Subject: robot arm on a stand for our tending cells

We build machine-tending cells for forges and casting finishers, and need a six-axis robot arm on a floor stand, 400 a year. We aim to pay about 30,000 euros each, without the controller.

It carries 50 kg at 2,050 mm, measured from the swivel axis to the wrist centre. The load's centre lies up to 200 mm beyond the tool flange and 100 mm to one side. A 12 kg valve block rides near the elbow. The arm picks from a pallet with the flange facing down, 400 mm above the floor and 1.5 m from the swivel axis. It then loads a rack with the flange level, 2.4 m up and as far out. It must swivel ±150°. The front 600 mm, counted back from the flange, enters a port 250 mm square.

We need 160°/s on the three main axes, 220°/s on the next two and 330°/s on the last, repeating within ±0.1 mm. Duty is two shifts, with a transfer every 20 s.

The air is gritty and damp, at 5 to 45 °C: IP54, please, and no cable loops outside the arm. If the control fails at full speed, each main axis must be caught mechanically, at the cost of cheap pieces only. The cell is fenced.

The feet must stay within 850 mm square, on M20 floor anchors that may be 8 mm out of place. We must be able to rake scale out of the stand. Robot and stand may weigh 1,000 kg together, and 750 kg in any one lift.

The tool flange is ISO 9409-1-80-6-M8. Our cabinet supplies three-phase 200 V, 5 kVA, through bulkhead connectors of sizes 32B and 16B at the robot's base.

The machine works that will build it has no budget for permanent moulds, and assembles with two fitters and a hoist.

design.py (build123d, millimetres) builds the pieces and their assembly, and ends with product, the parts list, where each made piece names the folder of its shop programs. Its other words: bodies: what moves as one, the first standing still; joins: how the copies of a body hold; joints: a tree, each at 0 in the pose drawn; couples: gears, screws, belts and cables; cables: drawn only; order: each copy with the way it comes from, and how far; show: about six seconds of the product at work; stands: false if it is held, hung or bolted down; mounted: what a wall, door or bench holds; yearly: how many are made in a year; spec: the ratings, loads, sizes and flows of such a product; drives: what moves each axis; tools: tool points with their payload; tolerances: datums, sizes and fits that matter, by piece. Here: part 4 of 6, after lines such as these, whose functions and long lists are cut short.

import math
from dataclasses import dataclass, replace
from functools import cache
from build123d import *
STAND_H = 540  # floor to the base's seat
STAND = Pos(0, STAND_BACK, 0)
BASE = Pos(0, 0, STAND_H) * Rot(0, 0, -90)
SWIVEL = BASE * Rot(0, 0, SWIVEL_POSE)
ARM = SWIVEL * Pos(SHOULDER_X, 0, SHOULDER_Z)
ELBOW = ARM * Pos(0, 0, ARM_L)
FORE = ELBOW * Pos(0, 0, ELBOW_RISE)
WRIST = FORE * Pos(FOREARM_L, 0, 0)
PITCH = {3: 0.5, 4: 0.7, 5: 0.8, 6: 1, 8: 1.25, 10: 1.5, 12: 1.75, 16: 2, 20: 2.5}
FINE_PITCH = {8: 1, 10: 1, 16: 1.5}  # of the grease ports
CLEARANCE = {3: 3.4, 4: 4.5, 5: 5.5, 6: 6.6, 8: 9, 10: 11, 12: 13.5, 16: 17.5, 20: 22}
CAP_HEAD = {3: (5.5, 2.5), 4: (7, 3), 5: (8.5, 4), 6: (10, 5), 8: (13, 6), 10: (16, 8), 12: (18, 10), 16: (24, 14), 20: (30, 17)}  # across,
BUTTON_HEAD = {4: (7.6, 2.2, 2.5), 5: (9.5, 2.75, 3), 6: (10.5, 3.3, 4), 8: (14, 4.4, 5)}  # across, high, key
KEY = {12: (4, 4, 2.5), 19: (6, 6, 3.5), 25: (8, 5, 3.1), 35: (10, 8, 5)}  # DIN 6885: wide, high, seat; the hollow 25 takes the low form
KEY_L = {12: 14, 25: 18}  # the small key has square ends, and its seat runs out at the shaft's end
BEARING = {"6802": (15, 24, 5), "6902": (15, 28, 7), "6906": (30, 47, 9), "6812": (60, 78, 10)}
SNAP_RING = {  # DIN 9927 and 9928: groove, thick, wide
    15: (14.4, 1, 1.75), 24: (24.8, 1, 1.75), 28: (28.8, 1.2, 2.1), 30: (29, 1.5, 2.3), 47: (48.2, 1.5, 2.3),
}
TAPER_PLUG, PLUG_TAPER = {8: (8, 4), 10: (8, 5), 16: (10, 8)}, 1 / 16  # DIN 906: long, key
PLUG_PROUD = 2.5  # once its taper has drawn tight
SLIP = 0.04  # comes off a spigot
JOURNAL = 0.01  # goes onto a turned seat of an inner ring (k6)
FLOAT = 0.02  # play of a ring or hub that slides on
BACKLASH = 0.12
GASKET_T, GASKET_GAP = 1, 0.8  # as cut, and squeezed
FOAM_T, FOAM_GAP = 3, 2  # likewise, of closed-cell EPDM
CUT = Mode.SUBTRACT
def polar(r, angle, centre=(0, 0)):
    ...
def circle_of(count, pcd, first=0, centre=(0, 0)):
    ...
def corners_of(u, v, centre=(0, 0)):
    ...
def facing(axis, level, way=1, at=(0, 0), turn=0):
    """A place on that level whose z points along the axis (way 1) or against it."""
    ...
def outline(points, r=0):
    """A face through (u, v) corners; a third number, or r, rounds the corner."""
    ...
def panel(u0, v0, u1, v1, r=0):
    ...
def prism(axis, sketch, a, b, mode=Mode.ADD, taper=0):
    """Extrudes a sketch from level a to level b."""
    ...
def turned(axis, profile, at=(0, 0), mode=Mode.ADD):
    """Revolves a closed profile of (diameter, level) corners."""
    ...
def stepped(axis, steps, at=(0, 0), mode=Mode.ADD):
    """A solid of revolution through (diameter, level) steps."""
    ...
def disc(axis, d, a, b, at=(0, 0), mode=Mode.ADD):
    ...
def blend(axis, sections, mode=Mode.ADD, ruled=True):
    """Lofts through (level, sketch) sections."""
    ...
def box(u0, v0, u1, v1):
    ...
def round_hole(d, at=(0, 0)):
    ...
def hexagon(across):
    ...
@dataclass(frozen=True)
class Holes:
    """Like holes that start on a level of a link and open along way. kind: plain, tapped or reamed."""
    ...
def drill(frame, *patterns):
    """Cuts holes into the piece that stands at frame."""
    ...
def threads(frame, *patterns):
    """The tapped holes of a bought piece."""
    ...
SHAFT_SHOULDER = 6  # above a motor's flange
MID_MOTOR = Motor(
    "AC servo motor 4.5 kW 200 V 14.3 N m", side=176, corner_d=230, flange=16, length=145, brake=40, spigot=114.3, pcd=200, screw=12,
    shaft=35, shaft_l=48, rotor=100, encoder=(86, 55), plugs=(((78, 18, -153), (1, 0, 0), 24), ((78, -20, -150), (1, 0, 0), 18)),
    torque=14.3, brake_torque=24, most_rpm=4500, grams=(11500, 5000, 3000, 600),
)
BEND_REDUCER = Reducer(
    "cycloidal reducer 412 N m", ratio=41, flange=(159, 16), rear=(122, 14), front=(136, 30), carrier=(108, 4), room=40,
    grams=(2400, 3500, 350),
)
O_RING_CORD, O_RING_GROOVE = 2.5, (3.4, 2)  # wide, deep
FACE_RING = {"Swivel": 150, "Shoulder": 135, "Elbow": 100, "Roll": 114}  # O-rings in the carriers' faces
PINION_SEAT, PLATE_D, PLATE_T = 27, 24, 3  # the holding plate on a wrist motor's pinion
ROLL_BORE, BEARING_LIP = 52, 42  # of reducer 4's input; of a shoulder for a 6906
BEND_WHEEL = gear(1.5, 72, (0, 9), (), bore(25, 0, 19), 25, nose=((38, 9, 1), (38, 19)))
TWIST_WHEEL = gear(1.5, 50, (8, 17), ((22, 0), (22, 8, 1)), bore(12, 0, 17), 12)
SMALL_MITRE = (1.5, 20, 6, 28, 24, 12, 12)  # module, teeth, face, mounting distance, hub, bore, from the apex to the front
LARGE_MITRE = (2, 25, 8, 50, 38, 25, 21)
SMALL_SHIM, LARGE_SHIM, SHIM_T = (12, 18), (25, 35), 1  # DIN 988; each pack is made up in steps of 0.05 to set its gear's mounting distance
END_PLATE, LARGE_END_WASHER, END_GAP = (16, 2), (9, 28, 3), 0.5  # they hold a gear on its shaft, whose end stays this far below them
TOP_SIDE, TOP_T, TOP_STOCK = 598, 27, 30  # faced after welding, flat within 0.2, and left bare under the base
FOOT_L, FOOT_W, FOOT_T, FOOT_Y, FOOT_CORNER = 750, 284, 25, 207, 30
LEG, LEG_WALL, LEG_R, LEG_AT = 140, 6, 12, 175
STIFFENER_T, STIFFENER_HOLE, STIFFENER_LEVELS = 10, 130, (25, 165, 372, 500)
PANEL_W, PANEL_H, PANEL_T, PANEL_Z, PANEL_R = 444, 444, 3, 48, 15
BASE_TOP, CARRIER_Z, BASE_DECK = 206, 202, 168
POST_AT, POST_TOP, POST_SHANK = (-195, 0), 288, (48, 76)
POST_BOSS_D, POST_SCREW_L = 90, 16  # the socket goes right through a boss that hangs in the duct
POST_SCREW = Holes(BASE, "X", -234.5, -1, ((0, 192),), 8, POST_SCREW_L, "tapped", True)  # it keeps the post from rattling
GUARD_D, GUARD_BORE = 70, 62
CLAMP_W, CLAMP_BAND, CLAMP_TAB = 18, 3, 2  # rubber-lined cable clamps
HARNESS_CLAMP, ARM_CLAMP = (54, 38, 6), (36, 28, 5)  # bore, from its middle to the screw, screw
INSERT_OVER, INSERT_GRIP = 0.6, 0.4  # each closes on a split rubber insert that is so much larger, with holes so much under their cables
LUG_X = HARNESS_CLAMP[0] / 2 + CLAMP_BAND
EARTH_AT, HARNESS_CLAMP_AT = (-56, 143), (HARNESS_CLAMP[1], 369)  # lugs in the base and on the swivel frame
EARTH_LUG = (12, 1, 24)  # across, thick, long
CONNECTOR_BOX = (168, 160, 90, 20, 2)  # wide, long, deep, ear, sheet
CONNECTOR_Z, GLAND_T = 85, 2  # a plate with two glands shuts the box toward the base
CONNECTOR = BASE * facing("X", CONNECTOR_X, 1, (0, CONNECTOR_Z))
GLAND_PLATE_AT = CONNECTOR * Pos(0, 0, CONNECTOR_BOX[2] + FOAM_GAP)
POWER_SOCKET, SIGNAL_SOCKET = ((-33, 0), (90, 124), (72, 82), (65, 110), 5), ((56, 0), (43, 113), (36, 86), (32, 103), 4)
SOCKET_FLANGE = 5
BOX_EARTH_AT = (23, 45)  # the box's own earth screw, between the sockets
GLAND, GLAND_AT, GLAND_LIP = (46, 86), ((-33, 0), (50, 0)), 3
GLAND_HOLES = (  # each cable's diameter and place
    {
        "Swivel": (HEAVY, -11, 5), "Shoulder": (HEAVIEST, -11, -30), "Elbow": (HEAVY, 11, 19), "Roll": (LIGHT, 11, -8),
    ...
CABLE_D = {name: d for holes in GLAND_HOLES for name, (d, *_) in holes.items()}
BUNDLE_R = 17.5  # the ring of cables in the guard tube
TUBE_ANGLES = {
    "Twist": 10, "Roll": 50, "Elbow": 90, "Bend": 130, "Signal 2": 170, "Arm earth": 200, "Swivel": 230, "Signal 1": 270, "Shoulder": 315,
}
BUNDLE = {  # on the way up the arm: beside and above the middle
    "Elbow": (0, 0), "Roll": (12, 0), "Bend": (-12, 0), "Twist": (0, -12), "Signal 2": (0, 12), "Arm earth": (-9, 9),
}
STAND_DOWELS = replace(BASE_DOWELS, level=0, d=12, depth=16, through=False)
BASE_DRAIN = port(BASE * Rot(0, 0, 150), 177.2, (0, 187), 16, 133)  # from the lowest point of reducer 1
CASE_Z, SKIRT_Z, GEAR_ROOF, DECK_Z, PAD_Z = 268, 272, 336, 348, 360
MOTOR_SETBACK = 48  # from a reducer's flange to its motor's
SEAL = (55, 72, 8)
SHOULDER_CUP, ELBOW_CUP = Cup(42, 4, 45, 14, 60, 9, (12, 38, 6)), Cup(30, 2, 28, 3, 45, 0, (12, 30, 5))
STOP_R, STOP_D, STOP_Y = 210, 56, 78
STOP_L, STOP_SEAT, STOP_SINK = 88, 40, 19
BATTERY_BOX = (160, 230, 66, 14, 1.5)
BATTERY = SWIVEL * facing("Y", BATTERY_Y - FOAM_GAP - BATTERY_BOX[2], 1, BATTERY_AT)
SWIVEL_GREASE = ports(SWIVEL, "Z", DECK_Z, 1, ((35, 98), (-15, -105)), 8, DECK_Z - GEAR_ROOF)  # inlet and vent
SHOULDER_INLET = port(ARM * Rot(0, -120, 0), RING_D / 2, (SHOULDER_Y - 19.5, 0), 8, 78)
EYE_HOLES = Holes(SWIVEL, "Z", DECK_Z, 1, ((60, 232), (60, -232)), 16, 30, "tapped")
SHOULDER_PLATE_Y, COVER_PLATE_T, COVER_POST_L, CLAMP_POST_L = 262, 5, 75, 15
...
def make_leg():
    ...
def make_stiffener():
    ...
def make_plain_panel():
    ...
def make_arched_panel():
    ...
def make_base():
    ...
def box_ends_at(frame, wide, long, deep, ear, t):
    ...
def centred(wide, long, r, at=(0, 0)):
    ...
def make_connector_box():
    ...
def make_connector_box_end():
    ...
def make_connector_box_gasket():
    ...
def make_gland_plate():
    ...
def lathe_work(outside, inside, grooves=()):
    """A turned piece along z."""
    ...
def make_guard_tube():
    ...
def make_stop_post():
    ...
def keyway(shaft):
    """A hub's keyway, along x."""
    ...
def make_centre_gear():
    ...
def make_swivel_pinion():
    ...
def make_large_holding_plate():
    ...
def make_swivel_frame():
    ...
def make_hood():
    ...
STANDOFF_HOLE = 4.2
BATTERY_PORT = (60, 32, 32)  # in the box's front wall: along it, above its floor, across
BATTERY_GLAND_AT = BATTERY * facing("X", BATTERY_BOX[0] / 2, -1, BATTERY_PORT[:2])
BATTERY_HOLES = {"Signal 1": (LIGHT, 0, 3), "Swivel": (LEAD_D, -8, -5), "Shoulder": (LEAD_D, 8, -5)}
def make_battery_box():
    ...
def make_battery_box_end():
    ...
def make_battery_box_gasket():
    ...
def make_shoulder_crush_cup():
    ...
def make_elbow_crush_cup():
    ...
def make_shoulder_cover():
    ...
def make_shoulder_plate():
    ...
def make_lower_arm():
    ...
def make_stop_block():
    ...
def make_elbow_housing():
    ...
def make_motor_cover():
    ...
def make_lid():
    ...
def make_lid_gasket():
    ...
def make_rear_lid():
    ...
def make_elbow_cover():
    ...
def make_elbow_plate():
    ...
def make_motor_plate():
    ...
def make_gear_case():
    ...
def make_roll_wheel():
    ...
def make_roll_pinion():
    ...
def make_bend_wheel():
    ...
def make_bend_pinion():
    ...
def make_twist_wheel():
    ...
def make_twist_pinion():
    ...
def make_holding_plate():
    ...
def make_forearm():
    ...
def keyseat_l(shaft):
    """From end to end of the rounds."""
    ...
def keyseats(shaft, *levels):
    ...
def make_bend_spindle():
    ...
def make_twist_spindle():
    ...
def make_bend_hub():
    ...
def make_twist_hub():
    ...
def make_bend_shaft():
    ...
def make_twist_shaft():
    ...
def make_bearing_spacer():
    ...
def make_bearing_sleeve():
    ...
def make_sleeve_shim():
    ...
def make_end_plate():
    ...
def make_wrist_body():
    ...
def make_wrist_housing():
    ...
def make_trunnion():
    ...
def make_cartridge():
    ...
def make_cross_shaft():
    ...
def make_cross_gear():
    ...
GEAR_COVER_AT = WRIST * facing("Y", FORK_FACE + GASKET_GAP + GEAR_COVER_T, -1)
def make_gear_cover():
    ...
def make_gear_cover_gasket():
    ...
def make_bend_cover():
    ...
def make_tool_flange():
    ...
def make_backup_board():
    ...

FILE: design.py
# ================================================================ bought parts
@cache
def make_cap_screw(size, length):
    across, key = CAP_HEAD[size]
    with BuildPart() as part:
        stepped("Z", [(size - 1, -length), (size, 0.5 - length), (size, 0), (across, 0), (across, size * 0.9), (across - size * 0.2, size)])
        prism("Z", hexagon(key), size * 0.45, size, CUT)
    return part.part


@cache
def make_button_screw(size, length):
    across, high, key = BUTTON_HEAD[size]
    with BuildPart() as part:
        stepped(
            "Z",
            [
                (size - 1, -length), (size, 0.5 - length), (size, 0), (across, 0), (across, high * 0.15), (across * 0.85, high * 0.55),
                (across * 0.5, high),
            ],
        )
        prism("Z", hexagon(key), high * 0.35, high, CUT)
    return part.part


@cache
def make_set_screw(size, length):
    with BuildPart() as part:
        stepped("Z", [(size - 1, -length), (size, 0.5 - length), (size, 0)])
        prism("Z", hexagon(size / 2), -length * 0.4, 0, CUT)
    return part.part

@cache
def make_taper_plug(size):
    """z = 0 is the mouth of its hole; its thread has the nominal size at half its length."""
    long, key = TAPER_PLUG[size]
    flare, tip = long / 2 * PLUG_TAPER, PLUG_PROUD - long
    with BuildPart() as part:
        stepped("Z", [(size - flare - 1, tip), (size - flare, tip + 0.5), (size + flare, PLUG_PROUD)])
        prism("Z", hexagon(key), PLUG_PROUD - long / 2, PLUG_PROUD, CUT)
    return part.part


@cache
def make_ring(inside, outside, high):
    return plate(round_hole(outside), high, round_hole(inside))


@cache
def make_dowel(d, length):
    return lathe_work(((d - 1.2, 0), (d, 0.8), (d, length - 0.8), (d - 1.2, length)), ())


def make_bearing_ring(name, outer):
    d, outside, wide = BEARING[name]
    race = d + 0.32 * (outside - d)
    return make_ring(race + 0.1, outside, wide) if outer else make_ring(d, race, wide)


@cache
def make_lip_seal(d, outside, wide):
    """Its open side, which faces the grease, is up."""
    k = min(1, (outside - d) / 14)
    with BuildPart() as part:
        turned(
            "Z",
            [
                (outside, 0), (outside, wide), (outside - 4 * k, wide), (outside - 4 * k, 2), (d + 5 * k, 2), (d + 5 * k, wide - 1),
                (d + 2 * k, wide - 1), (d - 0.3, wide - 3), (d + 1, 0),
            ],
        )
    return part.part


@cache
def make_snap_ring(seat):
    floor, thick, wide = SNAP_RING[seat]
    inside, outside = sorted((floor, floor + math.copysign(2 * wide, seat - floor)))
    return plate(round_hole(outside), thick, round_hole(inside), panel(-2, 0, 2, outside))


def spigot_rings(reducer):
    """The O-rings on a reducer's spigots, as (inside diameter, level)."""
    seats = [(reducer.rear[0], -6), *([(reducer.front[0], reducer.flange[1] + 8)] if reducer is BEND_REDUCER else [])]
    return [(d - 2 * O_RING_GROOVE[1], level) for d, level in seats]


def make_o_ring(inside, cord=O_RING_CORD):
    with BuildPart() as part:
        Torus((inside + cord) / 2, cord / 2)
    return part.part


@cache
def make_key(shaft):
    wide, high, deep = KEY[shaft]
    with BuildPart() as part:
        prism("X", outline(corners_of(wide / 2, KEY_L[shaft] / 2), wide / 2 * (keyseat_l(shaft) == KEY_L[shaft])), shaft / 2 - deep, shaft / 2 - deep + high)
    return part.part


def make_buffer(inside, outside, high):
    return lathe_work(((outside, 0), (outside, high - 1), (outside - 2, high)), ((inside, 0), (inside, high)))


@cache
def make_eye_bolt():
    with BuildPart() as part:
        stepped("Z", [(16, -27), (16, 0), (35, 0), (35, 6), (24, 13)])
        with Locations(Pos(0, 0, 31.5) * Rot(90, 0, 0)):
            Torus(24.5, 7)
    return part.part


def make_diamond_pin(d, length):
    """Its upper half bears only toward +y and -y."""
    with BuildPart() as part:
        add(make_dowel(d, length))
        for side in (1, -1):
            prism("Z", outline([(side * 2, d / 2), (side * d, d / 2), (side * d, -d / 2), (side * 2, -d / 2), (side * (d / 2 - 1), 0)]), length / 2, length, CUT)
    return part.part


@cache
def make_grease_nipple():
    with BuildPart() as part:
        stepped("Z", [(8, -5.5), (8, 0), (6, 0), (6, 5), (4.5, 6), (6.5, 8), (6.5, 9), (4, 10.5)])
        prism("Z", hexagon(9), 0, 3)
    return part.part


@cache
def make_spacer(length):
    with BuildPart() as part:
        prism("Z", hexagon(10), 0, length)
        disc("Z", 5, -COVER_PLATE_T, 0)
        disc("Z", 5, length - spacer_thread(length), length, mode=CUT)
    return part.part


def spacer_thread(length):
    return min(12, length - 4)


@cache
def make_nut(size):
    across, high = {4: (7, 3.2), 5: (8, 4.7), 6: (10, 5.2)}[size]  # ISO 4032
    return plate(hexagon(across), high, round_hole(size))


@cache
def make_grommet(seat, inside, sheet):
    lip = seat + round(seat / 10)
    return lathe_work(
        ((lip, -3, 1), (lip, 0), (seat, 0), (seat, sheet), (lip, sheet), (lip, sheet + 3, 1)), ((inside, -3, 1.5), (inside, sheet + 3, 1.5)),
    )


def make_gland(seat, r, sheet, holes):
    """A split rubber entry that is a close fit on each cable. seat: the cut-out's sizes, and r that of its corners."""
    shape = lambda by: centred(seat[0] + 2 * by, seat[1] + 2 * by, r + by) if 2 * r < seat[0] else round_hole(seat[0] + 2 * by)
    with BuildPart() as part:
        prism("Z", shape(0), 0, sheet)
        for z in (-GLAND_LIP, sheet):
            prism("Z", shape(GLAND_LIP), z, z + GLAND_LIP)
        for d, u, v in holes.values():
            disc("Z", d, -GLAND_LIP, sheet + GLAND_LIP, (u, v), CUT)
    return part.part


@cache
def make_cable_clamp(inside, reach, screw):
    """A rubber-lined clip round cables that run along x; its screw stands at the origin."""
    middle, half = (-reach, inside / 2 + CLAMP_BAND), CLAMP_W / 2
    with BuildPart() as part:
        disc("X", inside + 2 * CLAMP_BAND, -half, half, middle)
        prism("Z", panel(-half, -reach, half, 1.5 * screw), 0, CLAMP_TAB)
        disc("X", inside, -half, half, middle, CUT)
        disc("Z", CLEARANCE[screw], 0, CLAMP_TAB, mode=CUT)
    return part.part


def make_clamp_insert(clamp, places):
    """A split rubber insert with a hole for each cable, as it is before its clamp closes."""
    holes = (round_hole(CABLE_D[name] - INSERT_GRIP, at) for name, at in places.items())
    return plate(round_hole(clamp[0] + INSERT_OVER), CLAMP_W, *holes)


def make_earth_lug():
    """A ring terminal whose barrel points along x."""
    across, t, long = EARTH_LUG
    with BuildPart() as part:
        prism(
            "Z",
            outline(
                [
                    (-across / 2, -across / 2, across / 2), (long / 2, -across / 2), (long / 2, across / 2),
                    (-across / 2, across / 2, across / 2),
                ]
            ),
            0, t,
        )
        disc("X", 6, long / 2 - 2, long, (0, 3.5))
        disc("Z", CLEARANCE[6], 0, t, mode=CUT)
    return part.part


@cache
def make_standoff():
    return make_ring(3, STANDOFF_HOLE, STANDOFF_L)


def make_socket(flange, hole, pitch, screw):
    with BuildPart() as part:
        prism("Z", centred(*flange, 4), -SOCKET_FLANGE, 0)
        prism("Z", centred(hole[0] + 4, hole[1] + 6, 5), -28, -SOCKET_FLANGE)
        prism("Z", centred(hole[0] - 2, hole[1] - 2, 3), -28, -16, CUT)
        prism("Z", centred(hole[0] - 2, hole[1] - 6, 3), 0, 10)
        for at in corners_of(pitch[0] / 2, pitch[1] / 2):
            disc("Z", CLEARANCE[screw], -SOCKET_FLANGE, 0, at, CUT)
    return part.part


def motor_frame(m, a, b):
    """A length of a motor's square frame, notched at the corners for its screws."""
    inner = m.pcd / math.sqrt(8) - m.screw * 1.1
    prism("Z", outline(corners_of(m.side / 2, m.side / 2)), a, b)
    for u, v in corners_of(inner + 40, inner + 40):
        prism("Z", outline(corners_of(40, 40, (u, v)), m.screw), a, b, CUT)


@cache
def make_stator(m):
    with BuildPart() as part:
        motor_frame(m, m.brake - m.length, -m.flange)
        with BuildSketch(mode=Mode.PRIVATE) as flange:
            Rectangle(m.side, m.side)
            Circle(m.corner_d / 2, mode=Mode.INTERSECT)
        prism("Z", flange.sketch, -m.flange, 0)
        stepped("Z", [(m.spigot - SLIP, 0), (m.spigot - SLIP, 3.5), (m.spigot - 1, 4)])
        journal, gap = m.shaft + 5.1, m.rotor + 1.4
        stepped(
            "Z",
            [
                (journal, -m.length), (journal, m.brake - m.length + 10), (gap, m.brake - m.length + 10), (gap, -12), (journal, -12),
                (journal, 5),
            ],
            mode=CUT,
        )
        for at in circle_of(4, m.pcd, 45):
            disc("Z", CLEARANCE[m.screw], -m.flange, 0, at, CUT)
    return part.part


def key_on(shaft, a, b):
    """The key that comes fitted to a bought shaft."""
    wide, high, deep = KEY[shaft]
    prism("Z", panel(0, -wide / 2, shaft / 2 - deep + high, wide / 2), a, b)


def rotor_thread(m):
    return Holes(Location(), "Z", m.shaft_l, 1, ((0, 0),), 8 if m.shaft > 25 else 6, 19 if m.shaft > 25 else 15, "tapped")


@cache
def make_rotor(m):
    """Magnets, brake disc and code disc on one shaft."""
    journal, back = m.shaft + 5, m.brake - m.length + 10.1
    with BuildPart() as part:
        code = [(m.encoder[0] - 20, -m.length - 16), (m.encoder[0] - 20, -m.length - 14), (10, -m.length - 14), (10, -m.length + 8)]
        lining = [(m.rotor, -m.length + 8), (m.rotor, -m.length + 14), (journal, -m.length + 14)]
        stepped(
            "Z",
            [
                *code, *lining, (journal, back), (m.rotor, back), (m.rotor, -12.1), (journal, -12.1), (journal, SHAFT_SHOULDER),
                (m.shaft, SHAFT_SHOULDER), (m.shaft, m.shaft_l),
            ],
        )
        key_on(m.shaft, SHAFT_SHOULDER + 3, m.shaft_l - 2)
        drill(Location(), rotor_thread(m))
    return part.part


def plug(m, which):
    """A keyed plug in its socket; the cable leaves at its point."""
    point, way, d = m.plugs[which]
    with Locations(Plane(point, z_dir=way)):
        Cylinder(d / 2, 28 if way[2] == 0 else 14, align=(Align.CENTER, Align.CENTER, Align.MAX))


@cache
def make_brake(m):
    with BuildPart() as part:
        motor_frame(m, -m.length, m.brake - m.length)
        for which, (point, way, _) in enumerate(m.plugs):
            if not way[2]:
                plug(m, which)
        journal = m.shaft + 7
        stepped(
            "Z",
            [
                (12, -m.length), (12, -m.length + 7.6), (m.rotor + 2, -m.length + 7.6), (m.rotor + 2, -m.length + 14.4),
                (journal, -m.length + 14.4), (journal, 0),
            ],
            mode=CUT,
        )
    return part.part


@cache
def make_encoder(m):
    d, high = m.encoder
    with BuildPart() as part:
        stepped("Z", [(d - 2, -m.length - high, 5), (d, -m.length)])
        if m.foot:
            prism("Z", centred(d + 4, d + 4, d / 3), -m.length - m.foot, -m.length)
        disc("Z", d - 12, -m.length - high + 5, -m.length, mode=CUT)
        for which, (point, way, _) in enumerate(m.plugs):
            if way[2]:
                plug(m, which)
    return part.part


def main_bearings(r):
    """Inside, outside, width and levels of a reducer's two angular-contact bearings."""
    wide = round((r.output + r.rear[1]) / 8)
    return r.bearings or (r.carrier[0] - 8, r.carrier[0] + 4, wide, (-1, r.output - r.carrier[1] - wide - 2))


def make_main_bearing(r):
    inside, outside, wide, _ = main_bearings(r)
    return make_ring(inside + 0.06, outside, wide)


def make_reducer_case(axis):
    r = REDUCERS[axis]
    (flange, t), (rear, back), (front, long) = r.flange, r.rear, r.front
    nose = [(front - SLIP, t), (front - SLIP, t + long - 1), (front - 2, t + long)] if long else []
    _, outside, wide, levels = main_bearings(r)
    with BuildPart() as part:
        stepped("Z", [(rear - 2, -back), (rear - SLIP, 1 - back), (rear - SLIP, 0), (flange, 0), (flange, t - 1), (flange - 2, t), *nose])
        disc("Z", r.carrier[0] + 0.6, -back, r.output, mode=CUT)
        for z in levels:
            disc("Z", outside, z, z + wide, mode=CUT)
        for floor, level in spigot_rings(r):
            turned("Z", box(floor, level - O_RING_GROOVE[0] / 2, floor + 5, level + O_RING_GROOVE[0] / 2), mode=CUT)
        drill(REDUCER_AT[axis], *REDUCER_HOLES[axis][0])
    return part.part


MOTOR_SHAFTS = ("Shoulder", "Elbow")  # these inputs sit on their motors, and come out with them through the seal


def make_reducer_carrier(axis):
    r = REDUCERS[axis]
    inside, outside, wide, levels = main_bearings(r)
    spigot = [(60 - SLIP, r.output), (60 - SLIP, r.output + 3.5), (59, r.output + 4)] if r is BEND_REDUCER else []
    with BuildPart() as part:
        stepped("Z", [(r.carrier[0] - SLIP, -r.rear[1]), (r.carrier[0] - SLIP, r.output - 0.5), (r.carrier[0] - 1, r.output), *spigot])
        for z in levels:
            turned("Z", box(inside, z - 0.03, outside, z + wide + 0.03), mode=CUT)
        disc("Z", r.room + 0.1, -r.rear[1], r.output + (-4 if axis == "Twist" else 4), mode=CUT)  # the twist's output is closed
        if axis not in MOTOR_SHAFTS:
            disc("Z", r.room + 7, -0.05, 8.05, mode=CUT)
        if axis in FACE_RING:
            turned("Z", box(FACE_RING[axis], r.output - O_RING_GROOVE[1], FACE_RING[axis] + 2 * O_RING_GROOVE[0], r.output + 1), mode=CUT)
        drill(REDUCER_AT[axis], *REDUCER_HOLES[axis][1])
        if dowel := CARRIER_DOWELS.get(axis):
            x, y, _ = dowel.mouths(REDUCER_AT[axis])[0].position
            slot = centred(CARRIER_SLOT, dowel.d + FLOAT, dowel.d / 2, (math.hypot(x, y), 0))
            prism("Z", Rot(0, 0, math.degrees(math.atan2(y, x))) * slot, r.output - dowel.depth - 1, r.output + 1, CUT)
    return part.part


def make_reducer_input(axis):
    r = REDUCERS[axis]
    d = r.room
    collar = [(d, 0), (d + 6, 0), (d + 6, 8), (d, 8)]  # its planet-driving gear
    with BuildPart() as part:
        if axis == "Swivel":
            add(
                lathe_work(
                    [(d - SLIP, CASE_Z - SLEEVE_TOP), (d - SLIP, -1), (d, -1), *collar, (d, 48)], [(80, CASE_Z - SLEEVE_TOP), (80, 48)],
                )
            )
        elif axis == "Roll":
            add(lathe_work([(d, ROLL_SLEEVE_X - ROLL_X), *collar, (d, 30)], [(ROLL_BORE, ROLL_SLEEVE_X - ROLL_X), (ROLL_BORE, 30)]))
        elif axis == "Bend":
            stub, shoulder, end = LARGE_MITRE[5], BEND_APEX - LARGE_MITRE[3] - SHIM_T, BEND_APEX - LARGE_MITRE[6] - END_GAP
            stepped("Z", [(d, -10), *collar, (d, shoulder), (stub - FLOAT, shoulder), (stub - FLOAT, end - 0.5), (stub - 1, end)])
            keyseats(stub, INPUT_KEYS["Bend"])
        elif axis == "Twist":
            stepped("Z", [*((across, TWIST_APEX + z) for across, z in SMALL_END[:3]), (d, TWIST_APEX + SMALL_SEAT[1]), *collar, (d, 18)])
            keyseats(SMALL_MITRE[5], INPUT_KEYS["Twist"])
        else:
            low = SHAFT_SHOULDER + 1 - MOTOR_SETBACK
            stepped("Z", [(d - 2, low), (d, low + 2), (d, 8), (30, 14), (30, 44)])
            disc("Z", 35, low, 0, mode=CUT)
            prism("Z", keyway(35), low, -1, CUT)
        for holes in REDUCER_HOLES[axis][2]:
            drill(REDUCER_AT[axis], holes)
    return part.part


@cache
def make_mitre_gear(module, teeth, face, mounting, hub, shaft, front):
    """A catalogue mitre gear with a keyed bore; its apex is the origin and its first tooth lies along x."""
    r, step = module * teeth / 2, module / math.sqrt(2)
    toe, cone = 1 - face / (r * math.sqrt(2)), math.pi / 4
    base = math.asin(math.sin(cone) * math.cos(math.radians(20)))
    roll = lambda g: math.acos(math.cos(g) / math.cos(base)) / math.sin(base) - math.acos(math.tan(base) / math.tan(g)) if g > base else 0
    half = lambda g: math.degrees(math.pi / (2 * teeth) - BACKLASH / (2 * r) + roll(cone) - roll(g))
    flank = [cone + math.atan(k * step / r) for k in (-1.25, -0.6, -0.1, 0.45, 1.1)]
    crown = [(math.tan(g), 360 * k / teeth + side * half(g)) for k in range(teeth) for side in (-1, 1) for g in flank[::-side]]
    with BuildPart() as part:
        heel = [(hub, -mounting), (hub, -r - 2 * step), (2 * (r - 2 * step), -r - 2 * step), (2 * (r + step), step - r)]
        turned(
            "Z",
            [
                (shaft, 0.3 - mounting), (shaft + 0.6, -mounting), *heel, (2 * toe * (r + step), toe * (step - r)),
                (2 * toe * (r - 1.6 * step), -front), (shaft, -front),
            ],
        )
        blend("Z", [(-z, outline([polar(z * reach, turn) for reach, turn in crown])) for z in (mounting + 1, 5)], Mode.INTERSECT)
        prism("Z", keyway(shaft), -mounting, 0, CUT)
    return part.part


# ================================================================ assembly
PANEL_AT = Pos(0, -LEG_AT - LEG / 2, PANEL_Z) * Rot(90, 0, 0)
GASKET_AT = Pos(0, 0, -(GASKET_T + GASKET_GAP) / 2)
FOAM_AT = Pos(0, 0, (FOAM_GAP - FOAM_T) / 2)
SQUEEZED = O_RING_CORD / 2 - O_RING_GROOVE[1]  # the middle of an O-ring, from the face that shuts its groove


def on_spindles(*levels):
    return [spindle * Pos(0, 0, level) for spindle in SPINDLE_AT for level in levels]


BEARINGS_AT = {
    "6906": on_spindles(*BEND_BEARINGS),
    "6802": on_spindles(TWIST_BEARING),
    "6902": tuple(trunnion * Pos(0, 0, z) for trunnion in TRUNNION_AT for z in CROSS_BEARINGS),
    "6812": (WRIST * facing("Y", FORK_BEARING_Y),),
}
EARTH_LUGS_AT = (
    BASE * facing("X", LUG_X, -1, EARTH_AT, -90), CONNECTOR * Pos(*BOX_EARTH_AT, CONNECTOR_BOX[4]) * Rot(0, 0, -90),
    ARM * facing("Y", ARM_HUBS[0][4], 1, ARM_EARTH_AT, ARM_EARTH_ANGLE - 180),
)
ELBOW_PLATE_AT = ELBOW * facing("Y", ELBOW_PLATE_Y + COVER_PLATE_T, -1)
NIPPLES = (SWIVEL_GREASE, SHOULDER_INLET[0], ELBOW_INLET[0], GEAR_CASE_GREASE)
CUPS_AT = [seat for screws in CUP_SCREWS.values() for seat in screws.tapped().mouths()]
ARM_INSERTS_AT = [
    clamp * facing("X", -way * CLAMP_W / 2, way, (-ARM_CLAMP[1], ARM_CLAMP[0] / 2 + CLAMP_BAND)) for clamp, way in zip(CLAMPS_AT, (1, -1, -1))
]
HARNESS_HOLES = {name: polar(BUNDLE_R, angle) for name, angle in TUBE_ANGLES.items()}
BEND_SEALS_AT = (FORE * facing("X", ROOT_X + ROOT_SEAT + BEND_SEAL[2] + 1, -1), SPINDLE_AT[1] * facing("Z", SLEEVE_SEAL + BEND_SEAL[2], -1))
MITRES_AT = {
    LARGE_MITRE: (WRIST * facing("X", 0), WRIST * facing("Y", 0, turn=180)),
    SMALL_MITRE: (
        WRIST * facing("X", 0), *(shaft * Rot(180, 0, 0) for shaft in CROSS_AT),
        REDUCER_AT["Twist"] * Pos(0, 0, TWIST_APEX) * Rot(180, 0, 0),
    ),
}


def copies(piece, places):
    return [place * piece for place in places]


def sunk(holes, depth):
    return [mouth * Pos(0, 0, -depth) for mouth in holes.mouths()]


def main_bearings_at(axis):
    return [REDUCER_AT[axis] * Pos(0, 0, z) for z in main_bearings(REDUCERS[axis])[3]]


def spigot_ring(axis, which=0):
    inside, level = spigot_rings(REDUCERS[axis])[which]
    return REDUCER_AT[axis] * Pos(0, 0, level) * make_o_ring(inside)


def face_ring(axis):
    return REDUCER_AT[axis] * Pos(0, 0, REDUCERS[axis].output + SQUEEZED) * make_o_ring(FACE_RING[axis])


if __name__ == "__main__":
    assembly = Compound(children=[
        STAND * Pos(0, 0, STAND_H - TOP_T) * make_top_plate(),  # Top plate-1
        *copies(make_foot_plate(), [STAND * Rot(0, 0, turn) * Pos(0, FOOT_Y, 0) for turn in (0, 180)]),  # Foot plate
        *copies(make_leg(), [STAND * Pos(x, y, FOOT_T) for x, y in corners_of(LEG_AT, LEG_AT)]),  # Leg
        *copies(make_stiffener(), [STAND * Pos(0, 0, z) for z in STIFFENER_LEVELS]),  # Stiffener
        *copies(make_plain_panel(), [STAND * Rot(0, 0, turn) * PANEL_AT for turn in (0, 180)]),  # Plain panel
        *copies(make_arched_panel(), [STAND * Rot(0, 0, turn) * PANEL_AT for turn in (90, 270)]),  # Arched panel
        BASE * make_base(),  # Base-1
        *copies(make_ring(*BASE_WASHER), S["Base bolt"].clear(BASE_WASHER[2]).mouths()),  # Base washer
        sunk(STAND_DOWELS, STAND_DOWELS.depth)[0] * make_dowel(12, 32),  # Base dowel-1
        sunk(STAND_DOWELS, STAND_DOWELS.depth)[1] * Rot(0, 0, 45) * make_diamond_pin(12 + JOURNAL, 32),  # Diamond pin-1
        BASE_DRAIN[0].mouths()[0] * make_taper_plug(16),  # Base drain plug-1
        CONNECTOR * make_connector_box(),  # Connector box-1
        *copies(make_connector_box_end(), box_ends_at(CONNECTOR, *CONNECTOR_BOX)),  # Connector box end
        CONNECTOR * Pos(0, 0, CONNECTOR_BOX[2]) * FOAM_AT * make_connector_box_gasket(),  # Connector box gasket-1
        GLAND_PLATE_AT * make_gland_plate(),  # Gland plate-1
        GLAND_PLATE_AT * Pos(*GLAND_AT[0]) * make_gland(GLAND, 8, GLAND_T, GLAND_HOLES[0]),  # Power gland-1
        GLAND_PLATE_AT * Pos(*GLAND_AT[1]) * make_gland(GLAND, 8, GLAND_T, GLAND_HOLES[1]),  # Signal gland-1
        CONNECTOR * Pos(*POWER_SOCKET[0]) * make_socket(*POWER_SOCKET[1:]),  # Power socket-1
        CONNECTOR * Pos(*SIGNAL_SOCKET[0]) * make_socket(*SIGNAL_SOCKET[1:]),  # Signal socket-1
        BASE * Pos(0, 0, CARRIER_Z) * make_guard_tube(),  # Guard tube-1
        *copies(make_nut(5), [CONNECTOR * Pos(*at, CONNECTOR_BOX[4]) for at in S["Power socket screw, thread lock"].points]),  # Power socket nut
        *copies(make_nut(4), [CONNECTOR * Pos(*at, CONNECTOR_BOX[4]) for at in S["Socket screw, thread lock"].points]),  # Socket nut
        SWIVEL * facing("X", LUG_X, -1, HARNESS_CLAMP_AT, 90) * make_cable_clamp(*HARNESS_CLAMP),  # Harness clamp-1
        SWIVEL * Pos(0, 0, HARNESS_CLAMP_AT[1] - CLAMP_W / 2) * make_clamp_insert(HARNESS_CLAMP, HARNESS_HOLES),  # Harness clamp insert-1
        *copies(make_earth_lug(), EARTH_LUGS_AT),  # Earth lug
        CONNECTOR * Pos(*BOX_EARTH_AT, CONNECTOR_BOX[4] + EARTH_LUG[1]) * make_nut(6),  # Earth nut-1
        *copies(make_spacer(CLAMP_POST_L), CLAMP_SEATS[:2]),  # Clamp spacer
        *copies(make_cable_clamp(*ARM_CLAMP), CLAMPS_AT),  # Arm clamp
        *copies(make_clamp_insert(ARM_CLAMP, BUNDLE), ARM_INSERTS_AT),  # Arm clamp insert
        BASE * Pos(*POST_AT, BASE_TOP) * make_stop_post(),  # Stop post-1
        BASE * Pos(*POST_AT, POST_TOP - POST_SLEEVE[2] - 1) * make_ring(*POST_SLEEVE),  # Stop post buffer-1
        BASE * facing("X", POST_AT[0] - (POST_SHANK[0] - SLIP) / 2 - POST_SCREW_L, -1, *POST_SCREW.points) * make_set_screw(POST_SCREW.d, POST_SCREW_L),  # Stop post screw, thread lock-1
        SWIVEL * make_swivel_frame(),  # Swivel frame-1
        SWIVEL * facing("Z", GEAR_ROOF + 10, -1) * make_lip_seal(GUARD_D, 90, 10),  # Guard tube seal-1
        CENTRE_GEAR_AT * make_centre_gear(),  # Centre gear-1
        ROTOR_AT["Swivel"] * make_swivel_pinion(),  # Swivel pinion-1
        ROTOR_AT["Swivel"] * Pos(0, 0, MID_MOTOR.shaft_l + 1) * make_large_holding_plate(),  # Large holding plate-1
        SWIVEL * make_hood(),  # Hood-1
        BATTERY * make_battery_box(),  # Battery box-1
        *copies(make_battery_box_end(), box_ends_at(BATTERY, *BATTERY_BOX)),  # Battery box end
        BATTERY * Pos(0, 0, BATTERY_BOX[2]) * FOAM_AT * make_battery_box_gasket(),  # Battery box gasket-1
        BATTERY_GLAND_AT * make_gland(BATTERY_PORT[2:] * 2, BATTERY_PORT[2] / 2, BATTERY_BOX[4], BATTERY_HOLES),  # Battery box grommet-1
        *copies(make_backup_board(), BOARD_AT),  # Backup board
        *copies(make_standoff(), [board * Pos(*at, -STANDOFF_L) for board in BOARD_AT for at in BOARD_POSTS]),  # Board standoff
        *copies(make_eye_bolt(), EYE_HOLES.mouths()),  # Eye bolt
        *copies(make_shoulder_crush_cup(), CUPS_AT[:2]),  # Shoulder crush cup

        *copies(make_buffer(*SHOULDER_CUP.buffer), [cup * Pos(0, 0, SHOULDER_CUP.high) for cup in CUPS_AT[:2]]),  # Shoulder buffer
        SWIVEL * make_shoulder_plate(),  # Shoulder plate-1
        *copies(make_spacer(COVER_POST_L), [SWIVEL * facing("Y", SHOULDER_PLATE_Y + COVER_PLATE_T, 1, at) for at in SHOULDER_POSTS]),  # Shoulder cover post
        SWIVEL * make_shoulder_cover(),  # Shoulder cover-1
        *copies(make_lip_seal(*SEAL), [REDUCER_AT[axis] * Pos(0, 0, -24 - SEAL[2]) for axis in ("Shoulder", "Elbow")]),  # Input seal
        ARM * make_lower_arm(),  # Lower arm-1
        ARM * facing("Y", ARC_Y + STOP_SEAT, -1, (0, STOP_R)) * make_stop_block(),  # Stop block-1
        *copies(make_grease_nipple(), [holes.mouths()[0] for holes in NIPPLES]),  # Grease nipple
        *copies(make_taper_plug(8), [holes.mouths()[-1] for holes in (SWIVEL_GREASE, GEAR_CASE_DRAIN[0])]),  # Drain plug
        *copies(make_taper_plug(10), [mouth.mouths()[0] for mouth, _ in ARM_OUTLETS]),  # Hub drain plug
        *copies(make_taper_plug(PLUG), [mouth for holes in (NECK_PORT, BEND_COVER_PORT, *NOSE_PORTS, GEAR_COVER_PORTS) for mouth in holes.mouths()]),  # Wrist plug
        ELBOW * make_elbow_housing(),  # Elbow housing-1
        *copies(make_taper_plug(8), [mouth for holes in (ELBOW_PORTS, *ARM_CLAMPS) for mouth in holes.mouths()]),  # Port plug
        ELBOW * make_motor_cover(),  # Motor cover-1
        ELBOW * make_rear_lid(),  # Rear lid-1
        LID_AT * GASKET_AT * make_lid_gasket(),  # Lid gasket-1
        LID_AT * make_lid(),  # Lid-1
        ELBOW_PLATE_AT * make_elbow_plate(),  # Elbow plate-1
        ELBOW_PLATE_AT * Pos(*DUCT_GLAND_AT) * make_gland(DUCT_GLAND, 8, COVER_PLATE_T, DUCT_HOLES),  # Duct gland-1
        *copies(make_spacer(COVER_POST_L), [ELBOW * facing("Y", ELBOW_PLATE_Y + COVER_PLATE_T, 1, at) for at in ELBOW_POSTS]),  # Elbow cover post
        *copies(make_grommet(PORT_D, PORT_BORE, COVER_PLATE_T), [*(SWIVEL * facing("Y", SHOULDER_PLATE_Y, 1, at) for at in SHOULDER_PORTS), ELBOW * facing("Y", ELBOW_PLATE_Y)]),  # Harness grommet
        ELBOW * make_elbow_cover(),  # Elbow cover-1
        FORE * make_motor_plate(),  # Motor plate-1
        *copies(make_dowel(8, 36), sunk(PLATE_DOWELS, 11)),  # Plate dowel
        FORE * make_gear_case(),  # Gear case-1
        *copies(make_elbow_crush_cup(), CUPS_AT[2:]),  # Elbow crush cup
        *copies(make_buffer(*ELBOW_CUP.buffer), [cup * Pos(0, 0, ELBOW_CUP.high) for cup in CUPS_AT[2:]]),  # Elbow buffer
        ROLL_WHEEL_AT * make_roll_wheel(),  # Roll wheel-1
        SPINDLE_AT[0] * Pos(0, 0, LARGE_SEAT[1] - BEND_WHEEL.outside[-1][1]) * make_bend_wheel(),  # Bend wheel-1
        SPINDLE_AT[0] * Pos(0, 0, SMALL_SEAT[1] - TWIST_WHEEL.outside[-1][1]) * make_twist_wheel(),  # Twist wheel-1
        ROTOR_AT["Roll"] * make_roll_pinion(),  # Roll pinion-1
        ROTOR_AT["Bend"] * make_bend_pinion(),  # Bend pinion-1
        ROTOR_AT["Twist"] * make_twist_pinion(),  # Twist pinion-1
        *copies(make_holding_plate(), [ROTOR_AT[axis] * Pos(0, 0, PINION_SEAT) for axis in WRIST_MOTORS]),  # Holding plate
        FORE * make_forearm(),  # Forearm-1
        *copies(make_dowel(*CARRIER_DOWEL), [sunk(dowel, dowel.depth)[0] for dowel in CARRIER_DOWELS.values()]),  # Carrier dowel
        SPINDLE_AT[1] * make_bearing_sleeve(),  # Bearing sleeve-1
        SPINDLE_AT[1] * Pos(0, 0, -NECK_X) * make_sleeve_shim(),  # Sleeve shim-1
        SPINDLE_AT[1] * Pos(0, 0, BEND_BEARINGS[0] - SNAP_RING[47][1]) * make_snap_ring(47),  # Sleeve snap ring-1
        *copies(make_bend_spindle(), SPINDLE_AT),  # Bend spindle
        *copies(make_twist_spindle(), SPINDLE_AT),  # Twist spindle
        SPINDLE_AT[0] * Pos(0, 0, BEND_SHAFT.teeth[1]) * make_bend_shaft(),  # Bend shaft-1
        SPINDLE_AT[0] * Pos(0, 0, TWIST_SHAFT.teeth[1]) * make_twist_shaft(),  # Twist shaft-1
        *copies(make_bend_hub(), SPINDLE_AT),  # Bend hub
        *copies(make_twist_hub(), SPINDLE_AT),  # Twist hub
        *copies(make_o_ring(BEND_SHAFT.mouth, BEND_SHAFT.cord), on_spindles(BEND_SHAFT.ring_at)),  # Bend hub seal
        *copies(make_o_ring(TWIST_SHAFT.mouth, TWIST_SHAFT.cord), on_spindles(TWIST_SHAFT.ring_at)),  # Twist hub seal
        *copies(make_bearing_spacer(), on_spindles(BEND_BEARINGS[1] - SPACER_L)),  # Bearing spacer
        *copies(make_snap_ring(30), on_spindles(BEND_BEARINGS[0] - SNAP_RING[30][1])),  # Bend spindle snap ring
        *copies(make_snap_ring(15), on_spindles(TWIST_BEARING + BEARING["6802"][2])),  # Twist spindle snap ring
        *copies(make_snap_ring(24), on_spindles(TWIST_BEARING + BEARING["6802"][2])),  # Twist bearing snap ring
        *copies(make_lip_seal(*BEND_SEAL), BEND_SEALS_AT),  # Bend spindle seal
        *copies(make_lip_seal(*TWIST_SEAL), [spindle * facing("Z", BEND_SPLINE[1], -1) for spindle in SPINDLE_AT]),  # Twist spindle seal
        *copies(make_ring(NEEDLE[0] + 0.04, *NEEDLE[1:]), on_spindles(NEEDLE_AT)),  # Needle bearing
        *copies(make_key(25), [*on_spindles(LARGE_KEY), REDUCER_AT["Bend"] * Pos(0, 0, INPUT_KEYS["Bend"])]),  # Bend key
        *copies(make_key(12), [*on_spindles(SMALL_KEY), REDUCER_AT["Twist"] * Pos(0, 0, INPUT_KEYS["Twist"])]),  # Twist key
        *copies(make_key(12), [shaft * Pos(0, 0, y) for shaft in CROSS_AT for y in CROSS_KEYS]),  # Cross key
        *copies(make_bearing_ring("6906", False), BEARINGS_AT["6906"]),  # Bend shaft bearing inner ring
        *copies(make_bearing_ring("6906", True), BEARINGS_AT["6906"]),  # Bend shaft bearing outer ring
        *copies(make_bearing_ring("6802", False), BEARINGS_AT["6802"]),  # Twist shaft bearing inner ring
        *copies(make_bearing_ring("6802", True), BEARINGS_AT["6802"]),  # Twist shaft bearing outer ring
        *copies(make_bearing_ring("6902", False), BEARINGS_AT["6902"]),  # Cross bearing inner ring
        *copies(make_bearing_ring("6902", True), BEARINGS_AT["6902"]),  # Cross bearing outer ring
        *copies(make_snap_ring(28), [seat * Pos(0, 0, CROSS_BEARINGS[0] - SNAP_RING[28][1]) for seat in TRUNNION_AT]),  # Cross snap ring
        *copies(make_bearing_ring("6812", False), BEARINGS_AT["6812"]),  # Fork bearing inner ring
        *copies(make_bearing_ring("6812", True), BEARINGS_AT["6812"]),  # Fork bearing outer ring
        *copies(make_mitre_gear(*LARGE_MITRE), MITRES_AT[LARGE_MITRE]),  # Large mitre gear
        *copies(make_mitre_gear(*SMALL_MITRE), MITRES_AT[SMALL_MITRE]),  # Small mitre gear
        MITRES_AT[LARGE_MITRE][1] * Pos(0, 0, -LARGE_MITRE[3] - SHIM_T) * make_ring(*LARGE_SHIM, SHIM_T),  # Large mitre shim-1
        *copies(make_ring(*SMALL_SHIM, SHIM_T), [mitre * Pos(0, 0, -SMALL_SEAT[1]) for mitre in MITRES_AT[SMALL_MITRE]]),  # Small mitre shim
        MITRES_AT[LARGE_MITRE][1] * Pos(0, 0, -LARGE_MITRE[6]) * make_ring(*LARGE_END_WASHER),  # Bend mitre washer-1
        *copies(make_end_plate(), [end * Pos(0, 0, END_GAP) for end in SHAFT_ENDS]),  # End plate
        *copies(END_SCREW.copies()[0], SHAFT_ENDS),  # End screw, thread lock
        SPINDLE_AT[1] * Pos(0, 0, SLEEVE_RING) * make_o_ring(BEARING_SLEEVE[2][1].floor),  # Wrist seal-1
        *copies(make_ring(*WRIST_WASHER), S["Wrist screw"].clear(WRIST_WASHER[2]).mouths()),  # Wrist washer
        WRIST * make_wrist_body(),  # Wrist body-1
        sunk(WRIST_DOWEL, 8)[0] * make_dowel(8, 16),  # Wrist dowel-1
        WRIST * make_wrist_housing(),  # Wrist housing-1
        WRIST * facing("Y", FORK_LEFT) * make_lip_seal(*FORK_SEAL),  # Fork seal-1
        TRUNNION_AT[0] * make_trunnion(),  # Trunnion-1
        TRUNNION_AT[1] * make_cartridge(),  # Cartridge-1
        *copies(make_cross_shaft(), CROSS_AT),  # Cross shaft
        *copies(make_cross_gear(), [shaft * Pos(0, 0, CROSS_GEAR_Y) for shaft in CROSS_AT]),  # Cross gear
        WRIST * facing("Y", FORK_FACE, -1) * GASKET_AT * make_gear_cover_gasket(),  # Gear cover gasket-1
        GEAR_COVER_AT * make_gear_cover(),  # Gear cover-1
        BEND_COVER_AT * make_bend_cover(),  # Bend cover-1
        FLANGE_AT * make_tool_flange(),  # Tool flange-1
        MOTOR_AT["Swivel"] * make_stator(MOTORS["Swivel"]),  # Swivel motor stator-1
        ROTOR_AT["Swivel"] * make_rotor(MOTORS["Swivel"]),  # Swivel motor rotor-1
        MOTOR_AT["Swivel"] * make_brake(MOTORS["Swivel"]),  # Swivel brake-1
        MOTOR_AT["Swivel"] * make_encoder(MOTORS["Swivel"]),  # Swivel encoder-1
        REDUCER_AT["Swivel"] * make_reducer_case("Swivel"),  # Swivel reducer case-1
        REDUCER_AT["Swivel"] * make_reducer_carrier("Swivel"),  # Swivel reducer carrier-1
        REDUCER_AT["Swivel"] * make_reducer_input("Swivel"),  # Swivel reducer input-1
        *copies(make_main_bearing(REDUCERS["Swivel"]), main_bearings_at("Swivel")),  # Swivel main bearing
        spigot_ring("Swivel"),  # Swivel reducer seal-1
        face_ring("Swivel"),  # Swivel carrier seal-1
        MOTOR_AT["Shoulder"] * make_stator(MOTORS["Shoulder"]),  # Shoulder motor stator-1
        ROTOR_AT["Shoulder"] * make_rotor(MOTORS["Shoulder"]),  # Shoulder motor rotor-1
        MOTOR_AT["Shoulder"] * make_brake(MOTORS["Shoulder"]),  # Shoulder brake-1
        MOTOR_AT["Shoulder"] * make_encoder(MOTORS["Shoulder"]),  # Shoulder encoder-1
        REDUCER_AT["Shoulder"] * make_reducer_case("Shoulder"),  # Shoulder reducer case-1
        REDUCER_AT["Shoulder"] * make_reducer_carrier("Shoulder"),  # Shoulder reducer carrier-1
        REDUCER_AT["Shoulder"] * make_reducer_input("Shoulder"),  # Shoulder reducer input-1
        *copies(make_main_bearing(REDUCERS["Shoulder"]), main_bearings_at("Shoulder")),  # Shoulder main bearing
        spigot_ring("Shoulder"),  # Shoulder reducer seal-1
        face_ring("Shoulder"),  # Shoulder carrier seal-1
        MOTOR_AT["Elbow"] * make_stator(MOTORS["Elbow"]),  # Elbow motor stator-1
        ROTOR_AT["Elbow"] * make_rotor(MOTORS["Elbow"]),  # Elbow motor rotor-1
        MOTOR_AT["Elbow"] * make_brake(MOTORS["Elbow"]),  # Elbow brake-1
        MOTOR_AT["Elbow"] * make_encoder(MOTORS["Elbow"]),  # Elbow encoder-1
        REDUCER_AT["Elbow"] * make_reducer_case("Elbow"),  # Elbow reducer case-1
        REDUCER_AT["Elbow"] * make_reducer_carrier("Elbow"),  # Elbow reducer carrier-1
        REDUCER_AT["Elbow"] * make_reducer_input("Elbow"),  # Elbow reducer input-1
        *copies(make_main_bearing(REDUCERS["Elbow"]), main_bearings_at("Elbow")),  # Elbow main bearing
        spigot_ring("Elbow"),  # Elbow reducer seal-1
        face_ring("Elbow"),  # Elbow carrier seal-1
        MOTOR_AT["Roll"] * make_stator(MOTORS["Roll"]),  # Roll motor stator-1
        ROTOR_AT["Roll"] * make_rotor(MOTORS["Roll"]),  # Roll motor rotor-1
        MOTOR_AT["Roll"] * make_brake(MOTORS["Roll"]),  # Roll brake-1
        MOTOR_AT["Roll"] * make_encoder(MOTORS["Roll"]),  # Roll encoder-1
        REDUCER_AT["Roll"] * make_reducer_case("Roll"),  # Roll reducer case-1
        REDUCER_AT["Roll"] * make_reducer_carrier("Roll"),  # Roll reducer carrier-1
        REDUCER_AT["Roll"] * make_reducer_input("Roll"),  # Roll reducer input-1
        *copies(make_main_bearing(REDUCERS["Roll"]), main_bearings_at("Roll")),  # Roll main bearing
        spigot_ring("Roll"),  # Roll reducer seal-1
        face_ring("Roll"),  # Roll carrier seal-1
        MOTOR_AT["Bend"] * make_stator(MOTORS["Bend"]),  # Bend motor stator-1
        ROTOR_AT["Bend"] * make_rotor(MOTORS["Bend"]),  # Bend motor rotor-1
        MOTOR_AT["Bend"] * make_brake(MOTORS["Bend"]),  # Bend brake-1
        MOTOR_AT["Bend"] * make_encoder(MOTORS["Bend"]),  # Bend encoder-1
        REDUCER_AT["Bend"] * make_reducer_case("Bend"),  # Bend reducer case-1
        REDUCER_AT["Bend"] * make_reducer_carrier("Bend"),  # Bend reducer carrier-1
        REDUCER_AT["Bend"] * make_reducer_input("Bend"),  # Bend reducer input-1
        *copies(make_main_bearing(REDUCERS["Bend"]), main_bearings_at("Bend")),  # Bend main bearing
        spigot_ring("Bend"),  # Bend reducer seal-1
        spigot_ring("Bend", 1),  # Bend housing seal-1
        MOTOR_AT["Twist"] * make_stator(MOTORS["Twist"]),  # Twist motor stator-1
        ROTOR_AT["Twist"] * make_rotor(MOTORS["Twist"]),  # Twist motor rotor-1
        MOTOR_AT["Twist"] * make_brake(MOTORS["Twist"]),  # Twist brake-1
        MOTOR_AT["Twist"] * make_encoder(MOTORS["Twist"]),  # Twist encoder-1
        REDUCER_AT["Twist"] * make_reducer_case("Twist"),  # Twist reducer case-1
        REDUCER_AT["Twist"] * make_reducer_carrier("Twist"),  # Twist reducer carrier-1
        REDUCER_AT["Twist"] * make_reducer_input("Twist"),  # Twist reducer input-1
        *copies(make_main_bearing(REDUCERS["Twist"]), main_bearings_at("Twist")),  # Twist main bearing
        spigot_ring("Twist"),  # Twist reducer seal-1
        *S["Base bolt"].copies(),  # Base bolt
        *S["Connector box screw, thread lock"].copies(),  # Connector box screw, thread lock
        *S["Power socket screw, thread lock"].copies(),  # Power socket screw, thread lock
        *S["Socket screw, thread lock"].copies(),  # Socket screw, thread lock
        *S["Harness clamp screw, thread lock"].copies(),  # Harness clamp screw, thread lock
        *S["Box earth screw, serrated head"].copies(),  # Box earth screw, serrated head
        *S["Earth screw, serrated head"].copies(),  # Earth screw, serrated head
        *S["Arm earth screw, serrated head"].copies(),  # Arm earth screw, serrated head
        *S["Swivel carrier screw"].copies(),  # Swivel carrier screw
        *S["Swivel case screw"].copies(),  # Swivel case screw
        *S["Centre gear screw"].copies(),  # Centre gear screw
        *S["Swivel motor screw"].copies(),  # Swivel motor screw
        *S["Swivel pinion screw, thread lock"].copies(),  # Swivel pinion screw, thread lock
        *S["Hood screw"].copies(),  # Hood screw
        *S["Battery box screw, thread lock"].copies(),  # Battery box screw, thread lock
        *S["Shoulder case screw"].copies(),  # Shoulder case screw
        *S["Shoulder motor screw"].copies(),  # Shoulder motor screw
        *S["Shoulder input screw"].copies(),  # Shoulder input screw
        *S["Shoulder carrier screw"].copies(),  # Shoulder carrier screw
        *S["Stop block screw"].copies(),  # Stop block screw
        *S["Front cup screw, thread lock"].copies(),  # Front cup screw, thread lock
        *S["Rear cup screw, thread lock"].copies(),  # Rear cup screw, thread lock
        *S["Bridge cup screw, thread lock"].copies(),  # Bridge cup screw, thread lock
        *S["Fold cup screw, thread lock"].copies(),  # Fold cup screw, thread lock
        *S["Shoulder plate screw, thread lock"].copies(),  # Shoulder plate screw, thread lock
        *S["Shoulder clamp screw, thread lock"].copies(),  # Shoulder clamp screw, thread lock
        *S["Hub clamp screw, thread lock"].copies(),  # Hub clamp screw, thread lock
        *S["Shoulder cover screw"].copies(),  # Shoulder cover screw
        *S["Elbow case screw"].copies(),  # Elbow case screw
        *S["Elbow motor screw"].copies(),  # Elbow motor screw
        *S["Elbow input screw"].copies(),  # Elbow input screw
        *S["Elbow carrier screw"].copies(),  # Elbow carrier screw
        *S["Motor cover screw"].copies(),  # Motor cover screw
        *S["Lid screw, thread lock"].copies(),  # Lid screw, thread lock
        *S["Rear lid screw, thread lock"].copies(),  # Rear lid screw, thread lock
        *S["Rear lid top screw, thread lock"].copies(),  # Rear lid top screw, thread lock
        *S["Elbow clamp screw, thread lock"].copies(),  # Elbow clamp screw, thread lock
        *S["Elbow plate screw, thread lock"].copies(),  # Elbow plate screw, thread lock
        *S["Elbow cover screw"].copies(),  # Elbow cover screw
        *S["Motor plate screw"].copies(),  # Motor plate screw
        *S["Gear case screw"].copies(),  # Gear case screw
        *S["Bridge screw"].copies(),  # Bridge screw
        *S["Wrist motor screw"].copies(),  # Wrist motor screw
        *S["Wrist pinion screw, thread lock"].copies(),  # Wrist pinion screw, thread lock
        *S["Roll case screw"].copies(),  # Roll case screw
        *S["Roll carrier screw"].copies(),  # Roll carrier screw
        *S["Roll wheel screw"].copies(),  # Roll wheel screw
        *S["Wrist screw"].copies(),  # Wrist screw
        *S["Sleeve screw"].copies(),  # Sleeve screw
        *S["Bend mitre screw, thread lock"].copies(),  # Bend mitre screw, thread lock
        *S["Bend carrier screw"].copies(),  # Bend carrier screw
        *S["Bend case screw"].copies(),  # Bend case screw
        *S["Trunnion screw"].copies(),  # Trunnion screw
        *S["Cartridge screw"].copies(),  # Cartridge screw
        *S["Gear cover screw"].copies(),  # Gear cover screw
        *S["Twist case screw"].copies(),  # Twist case screw
        *S["Flange screw, thread lock"].copies(),  # Flange screw, thread lock
        *S["Swivel board screw"].copies(),  # Swivel board screw
        *S["Elbow board screw"].copies(),  # Elbow board screw
    ])


# ================================================================ product
# The iron is used as cast. The A356 castings that carry load go out to a heat treater for T6 before they are machined.
IRON, ALLOY, STEEL, GEAR_STEEL, SHAFT_STEEL = (
    "ductile iron", "aluminium A356", "mild steel S235", "case-hardening steel 16MnCr5", "alloy steel 42CrMo4",
)
TOUGH_STEEL = "structural steel S355"
WHITE, BLACK, BRIGHT = "white paint", "black paint", "steel"
MADE = {
    **{name: (STEEL, BLACK) for name in ("Top plate", "Foot plate", "Leg", "Stiffener", "Plain panel", "Arched panel")},
    **{name: (IRON, WHITE) for name in ("Base", "Swivel frame", "Lower arm")},
    **{name: (ALLOY, WHITE) for name in ("Hood", "Elbow housing", "Motor cover", "Gear case", "Forearm", "Wrist body", "Wrist housing")},
    **{name: ("steel DC01", WHITE) for name in ("Connector box", "Gland plate", "Battery box", "Lid", "Rear lid")},
    **{name: (STEEL, WHITE) for name in ("Shoulder plate", "Elbow plate", "Motor plate")},
    **{name: ("ABS", "white plastic") for name in ("Shoulder cover", "Elbow cover")},
    **{name: ("aluminium 6061-T6", WHITE) for name in ("Gear cover", "Bend cover")},
    **{name: ("rubber NBR", "black rubber") for name in ("Lid gasket", "Gear cover gasket")},
    **{
        name: (GEAR_STEEL, BRIGHT)
        for name in (
            "Centre gear", "Swivel pinion", "Roll wheel", "Roll pinion", "Bend wheel", "Bend pinion", "Twist wheel", "Twist pinion",
            "Cross gear", "Bend spindle", "Twist spindle",
        )
    },
    **{name: (TOUGH_STEEL, "blackened steel") for name in ("Bend shaft", "Twist shaft")},
    **{name: (SHAFT_STEEL, BRIGHT) for name in ("Cross shaft", "Trunnion")},
    **{name: ("steel C45", BRIGHT) for name in ("Guard tube", "Bearing sleeve", "Bearing spacer", "Cartridge")},
    "Stop post": (TOUGH_STEEL, WHITE),
    "Stop block": ("steel C45", WHITE),
    **{name: (STEEL, BRIGHT) for name in ("Holding plate", "Large holding plate", "End plate")},
    "Tool flange": (SHAFT_STEEL, "blackened steel"),
    "Sleeve shim": ("steel DC01", BRIGHT),
    "Backup board": ("FR4", "green plastic"),
    **{name: (GEAR_STEEL, "blackened steel") for name in ("Bend hub", "Twist hub")},
    **{name: ("steel DC01", WHITE) for name in ("Connector box end", "Battery box end")},
    **{name: ("foam", "black rubber") for name in ("Connector box gasket", "Battery box gasket")},
    **{name: (STEEL, WHITE) for name in ("Shoulder crush cup", "Elbow crush cup")},
}
AXES = tuple(MOTORS)
COUNT = {
    "Foot plate": 2, "Leg": 4, "Stiffener": 4, "Plain panel": 2, "Arched panel": 2, "Base washer": 8, "Eye bolt": 2, "Shoulder buffer": 2,
    "Shoulder cover post": 2, "Elbow cover post": 2, "Hub drain plug": 2, "Wrist plug": 6, "Wrist washer": 4, "Plate dowel": 2,
    "Connector box end": 2, "Battery box end": 2, "Shoulder crush cup": 2, "Elbow crush cup": 2, "Elbow buffer": 2, "Bend hub": 2,
    "Twist hub": 2, "Bend hub seal": 2, "Twist hub seal": 2, "Power socket nut": 4, "Socket nut": 4,
    **{f"{axis} main bearing": 2 for axis in AXES},
    **{name: len(joint.points) for name, joint in SCREWS.items()},
}


def each(*names):
    """The copies of these pieces; a name that ends in a number is one copy."""
    return [copy for name in names for copy in ([name] if name[-1].isdigit() else [f"{name}-{k + 1}" for k in range(COUNT.get(name, 1))])]


def some(name, *numbers):
    return [f"{name}-{k}" for k in numbers]


def point(frame, *xyz):
    return list((frame * Pos(*xyz)).position)


def toward(frame, *xyz):
    return list((frame * Pos(*xyz)).position - frame.position)


def stud(d, length, pitches=PITCH):
    return {"male": True, "d": d, "pitch": pitches[d], "from": [0, 0, 0], "to": [0, 0, -length]}


def bought(name, grams, finish=BRIGHT, material="steel", tapped=()):
    return {"bought": name, "grams": grams, "finish": finish, "material": material, **({"threads": list(tapped)} if tapped else {})}


def o_ring(inside, cord=O_RING_CORD):
    return {"bought": f"ORING {inside}x{cord}", "material": "rubber NBR", "finish": "black rubber"}


def taper_plug(size, grams):
    thread = stud(size, TAPER_PLUG[size][0] - PLUG_PROUD, FINE_PITCH) | {"from": [0, 0, PLUG_PROUD]}
    return bought(f"hexagon socket taper plug DIN 906 M{size}x{FINE_PITCH[size]}", grams, "zinc steel", tapped=[thread])


def spacer(length, grams):
    female = {"male": False, "d": 5, "pitch": PITCH[5], "from": [0, 0, length], "to": [0, 0, length - spacer_thread(length)]}
    return bought(f"hexagon spacer M5x{length}, male and female", grams, "zinc steel", tapped=[stud(5, COVER_PLATE_T), female])


def unit_pieces(axis):
    m, r, number = MOTORS[axis], REDUCERS[axis], AXES.index(axis) + 1
    inside, outside, wide, _ = main_bearings(r)
    motor, reducer = (
        f"{m.name}, up to {m.most_rpm} rpm, IP67 with shaft seal, 24 V brake {m.brake_torque} N m and absolute encoder, axis {number}",
        f"{r.name}, {r.ratio}:1, with angular contact main bearings",
    )
    paint = WHITE if axis == "Shoulder" else "dark grey paint"
    return {
        f"{axis} motor stator": bought(motor, m.grams[0], paint, "aluminium"),
        f"{axis} motor rotor": bought(motor, m.grams[1], tapped=threads(Location(), rotor_thread(m))),
        f"{axis} brake": bought(motor, m.grams[2], paint),
        f"{axis} encoder": bought(motor, m.grams[3], paint, "aluminium"),
        **{
            f"{axis} reducer {part}": bought(reducer, grams, WHITE if part == "case" else BRIGHT, tapped=threads(REDUCER_AT[axis], *holes))
            for part, grams, holes in zip(("case", "carrier", "input"), r.grams, REDUCER_HOLES[axis])
        },
        f"{axis} main bearing": bought(reducer, round((outside**2 - inside**2) * wide * 0.005)),
        f"{axis} reducer seal": o_ring(spigot_rings(r)[0][0]),
    }
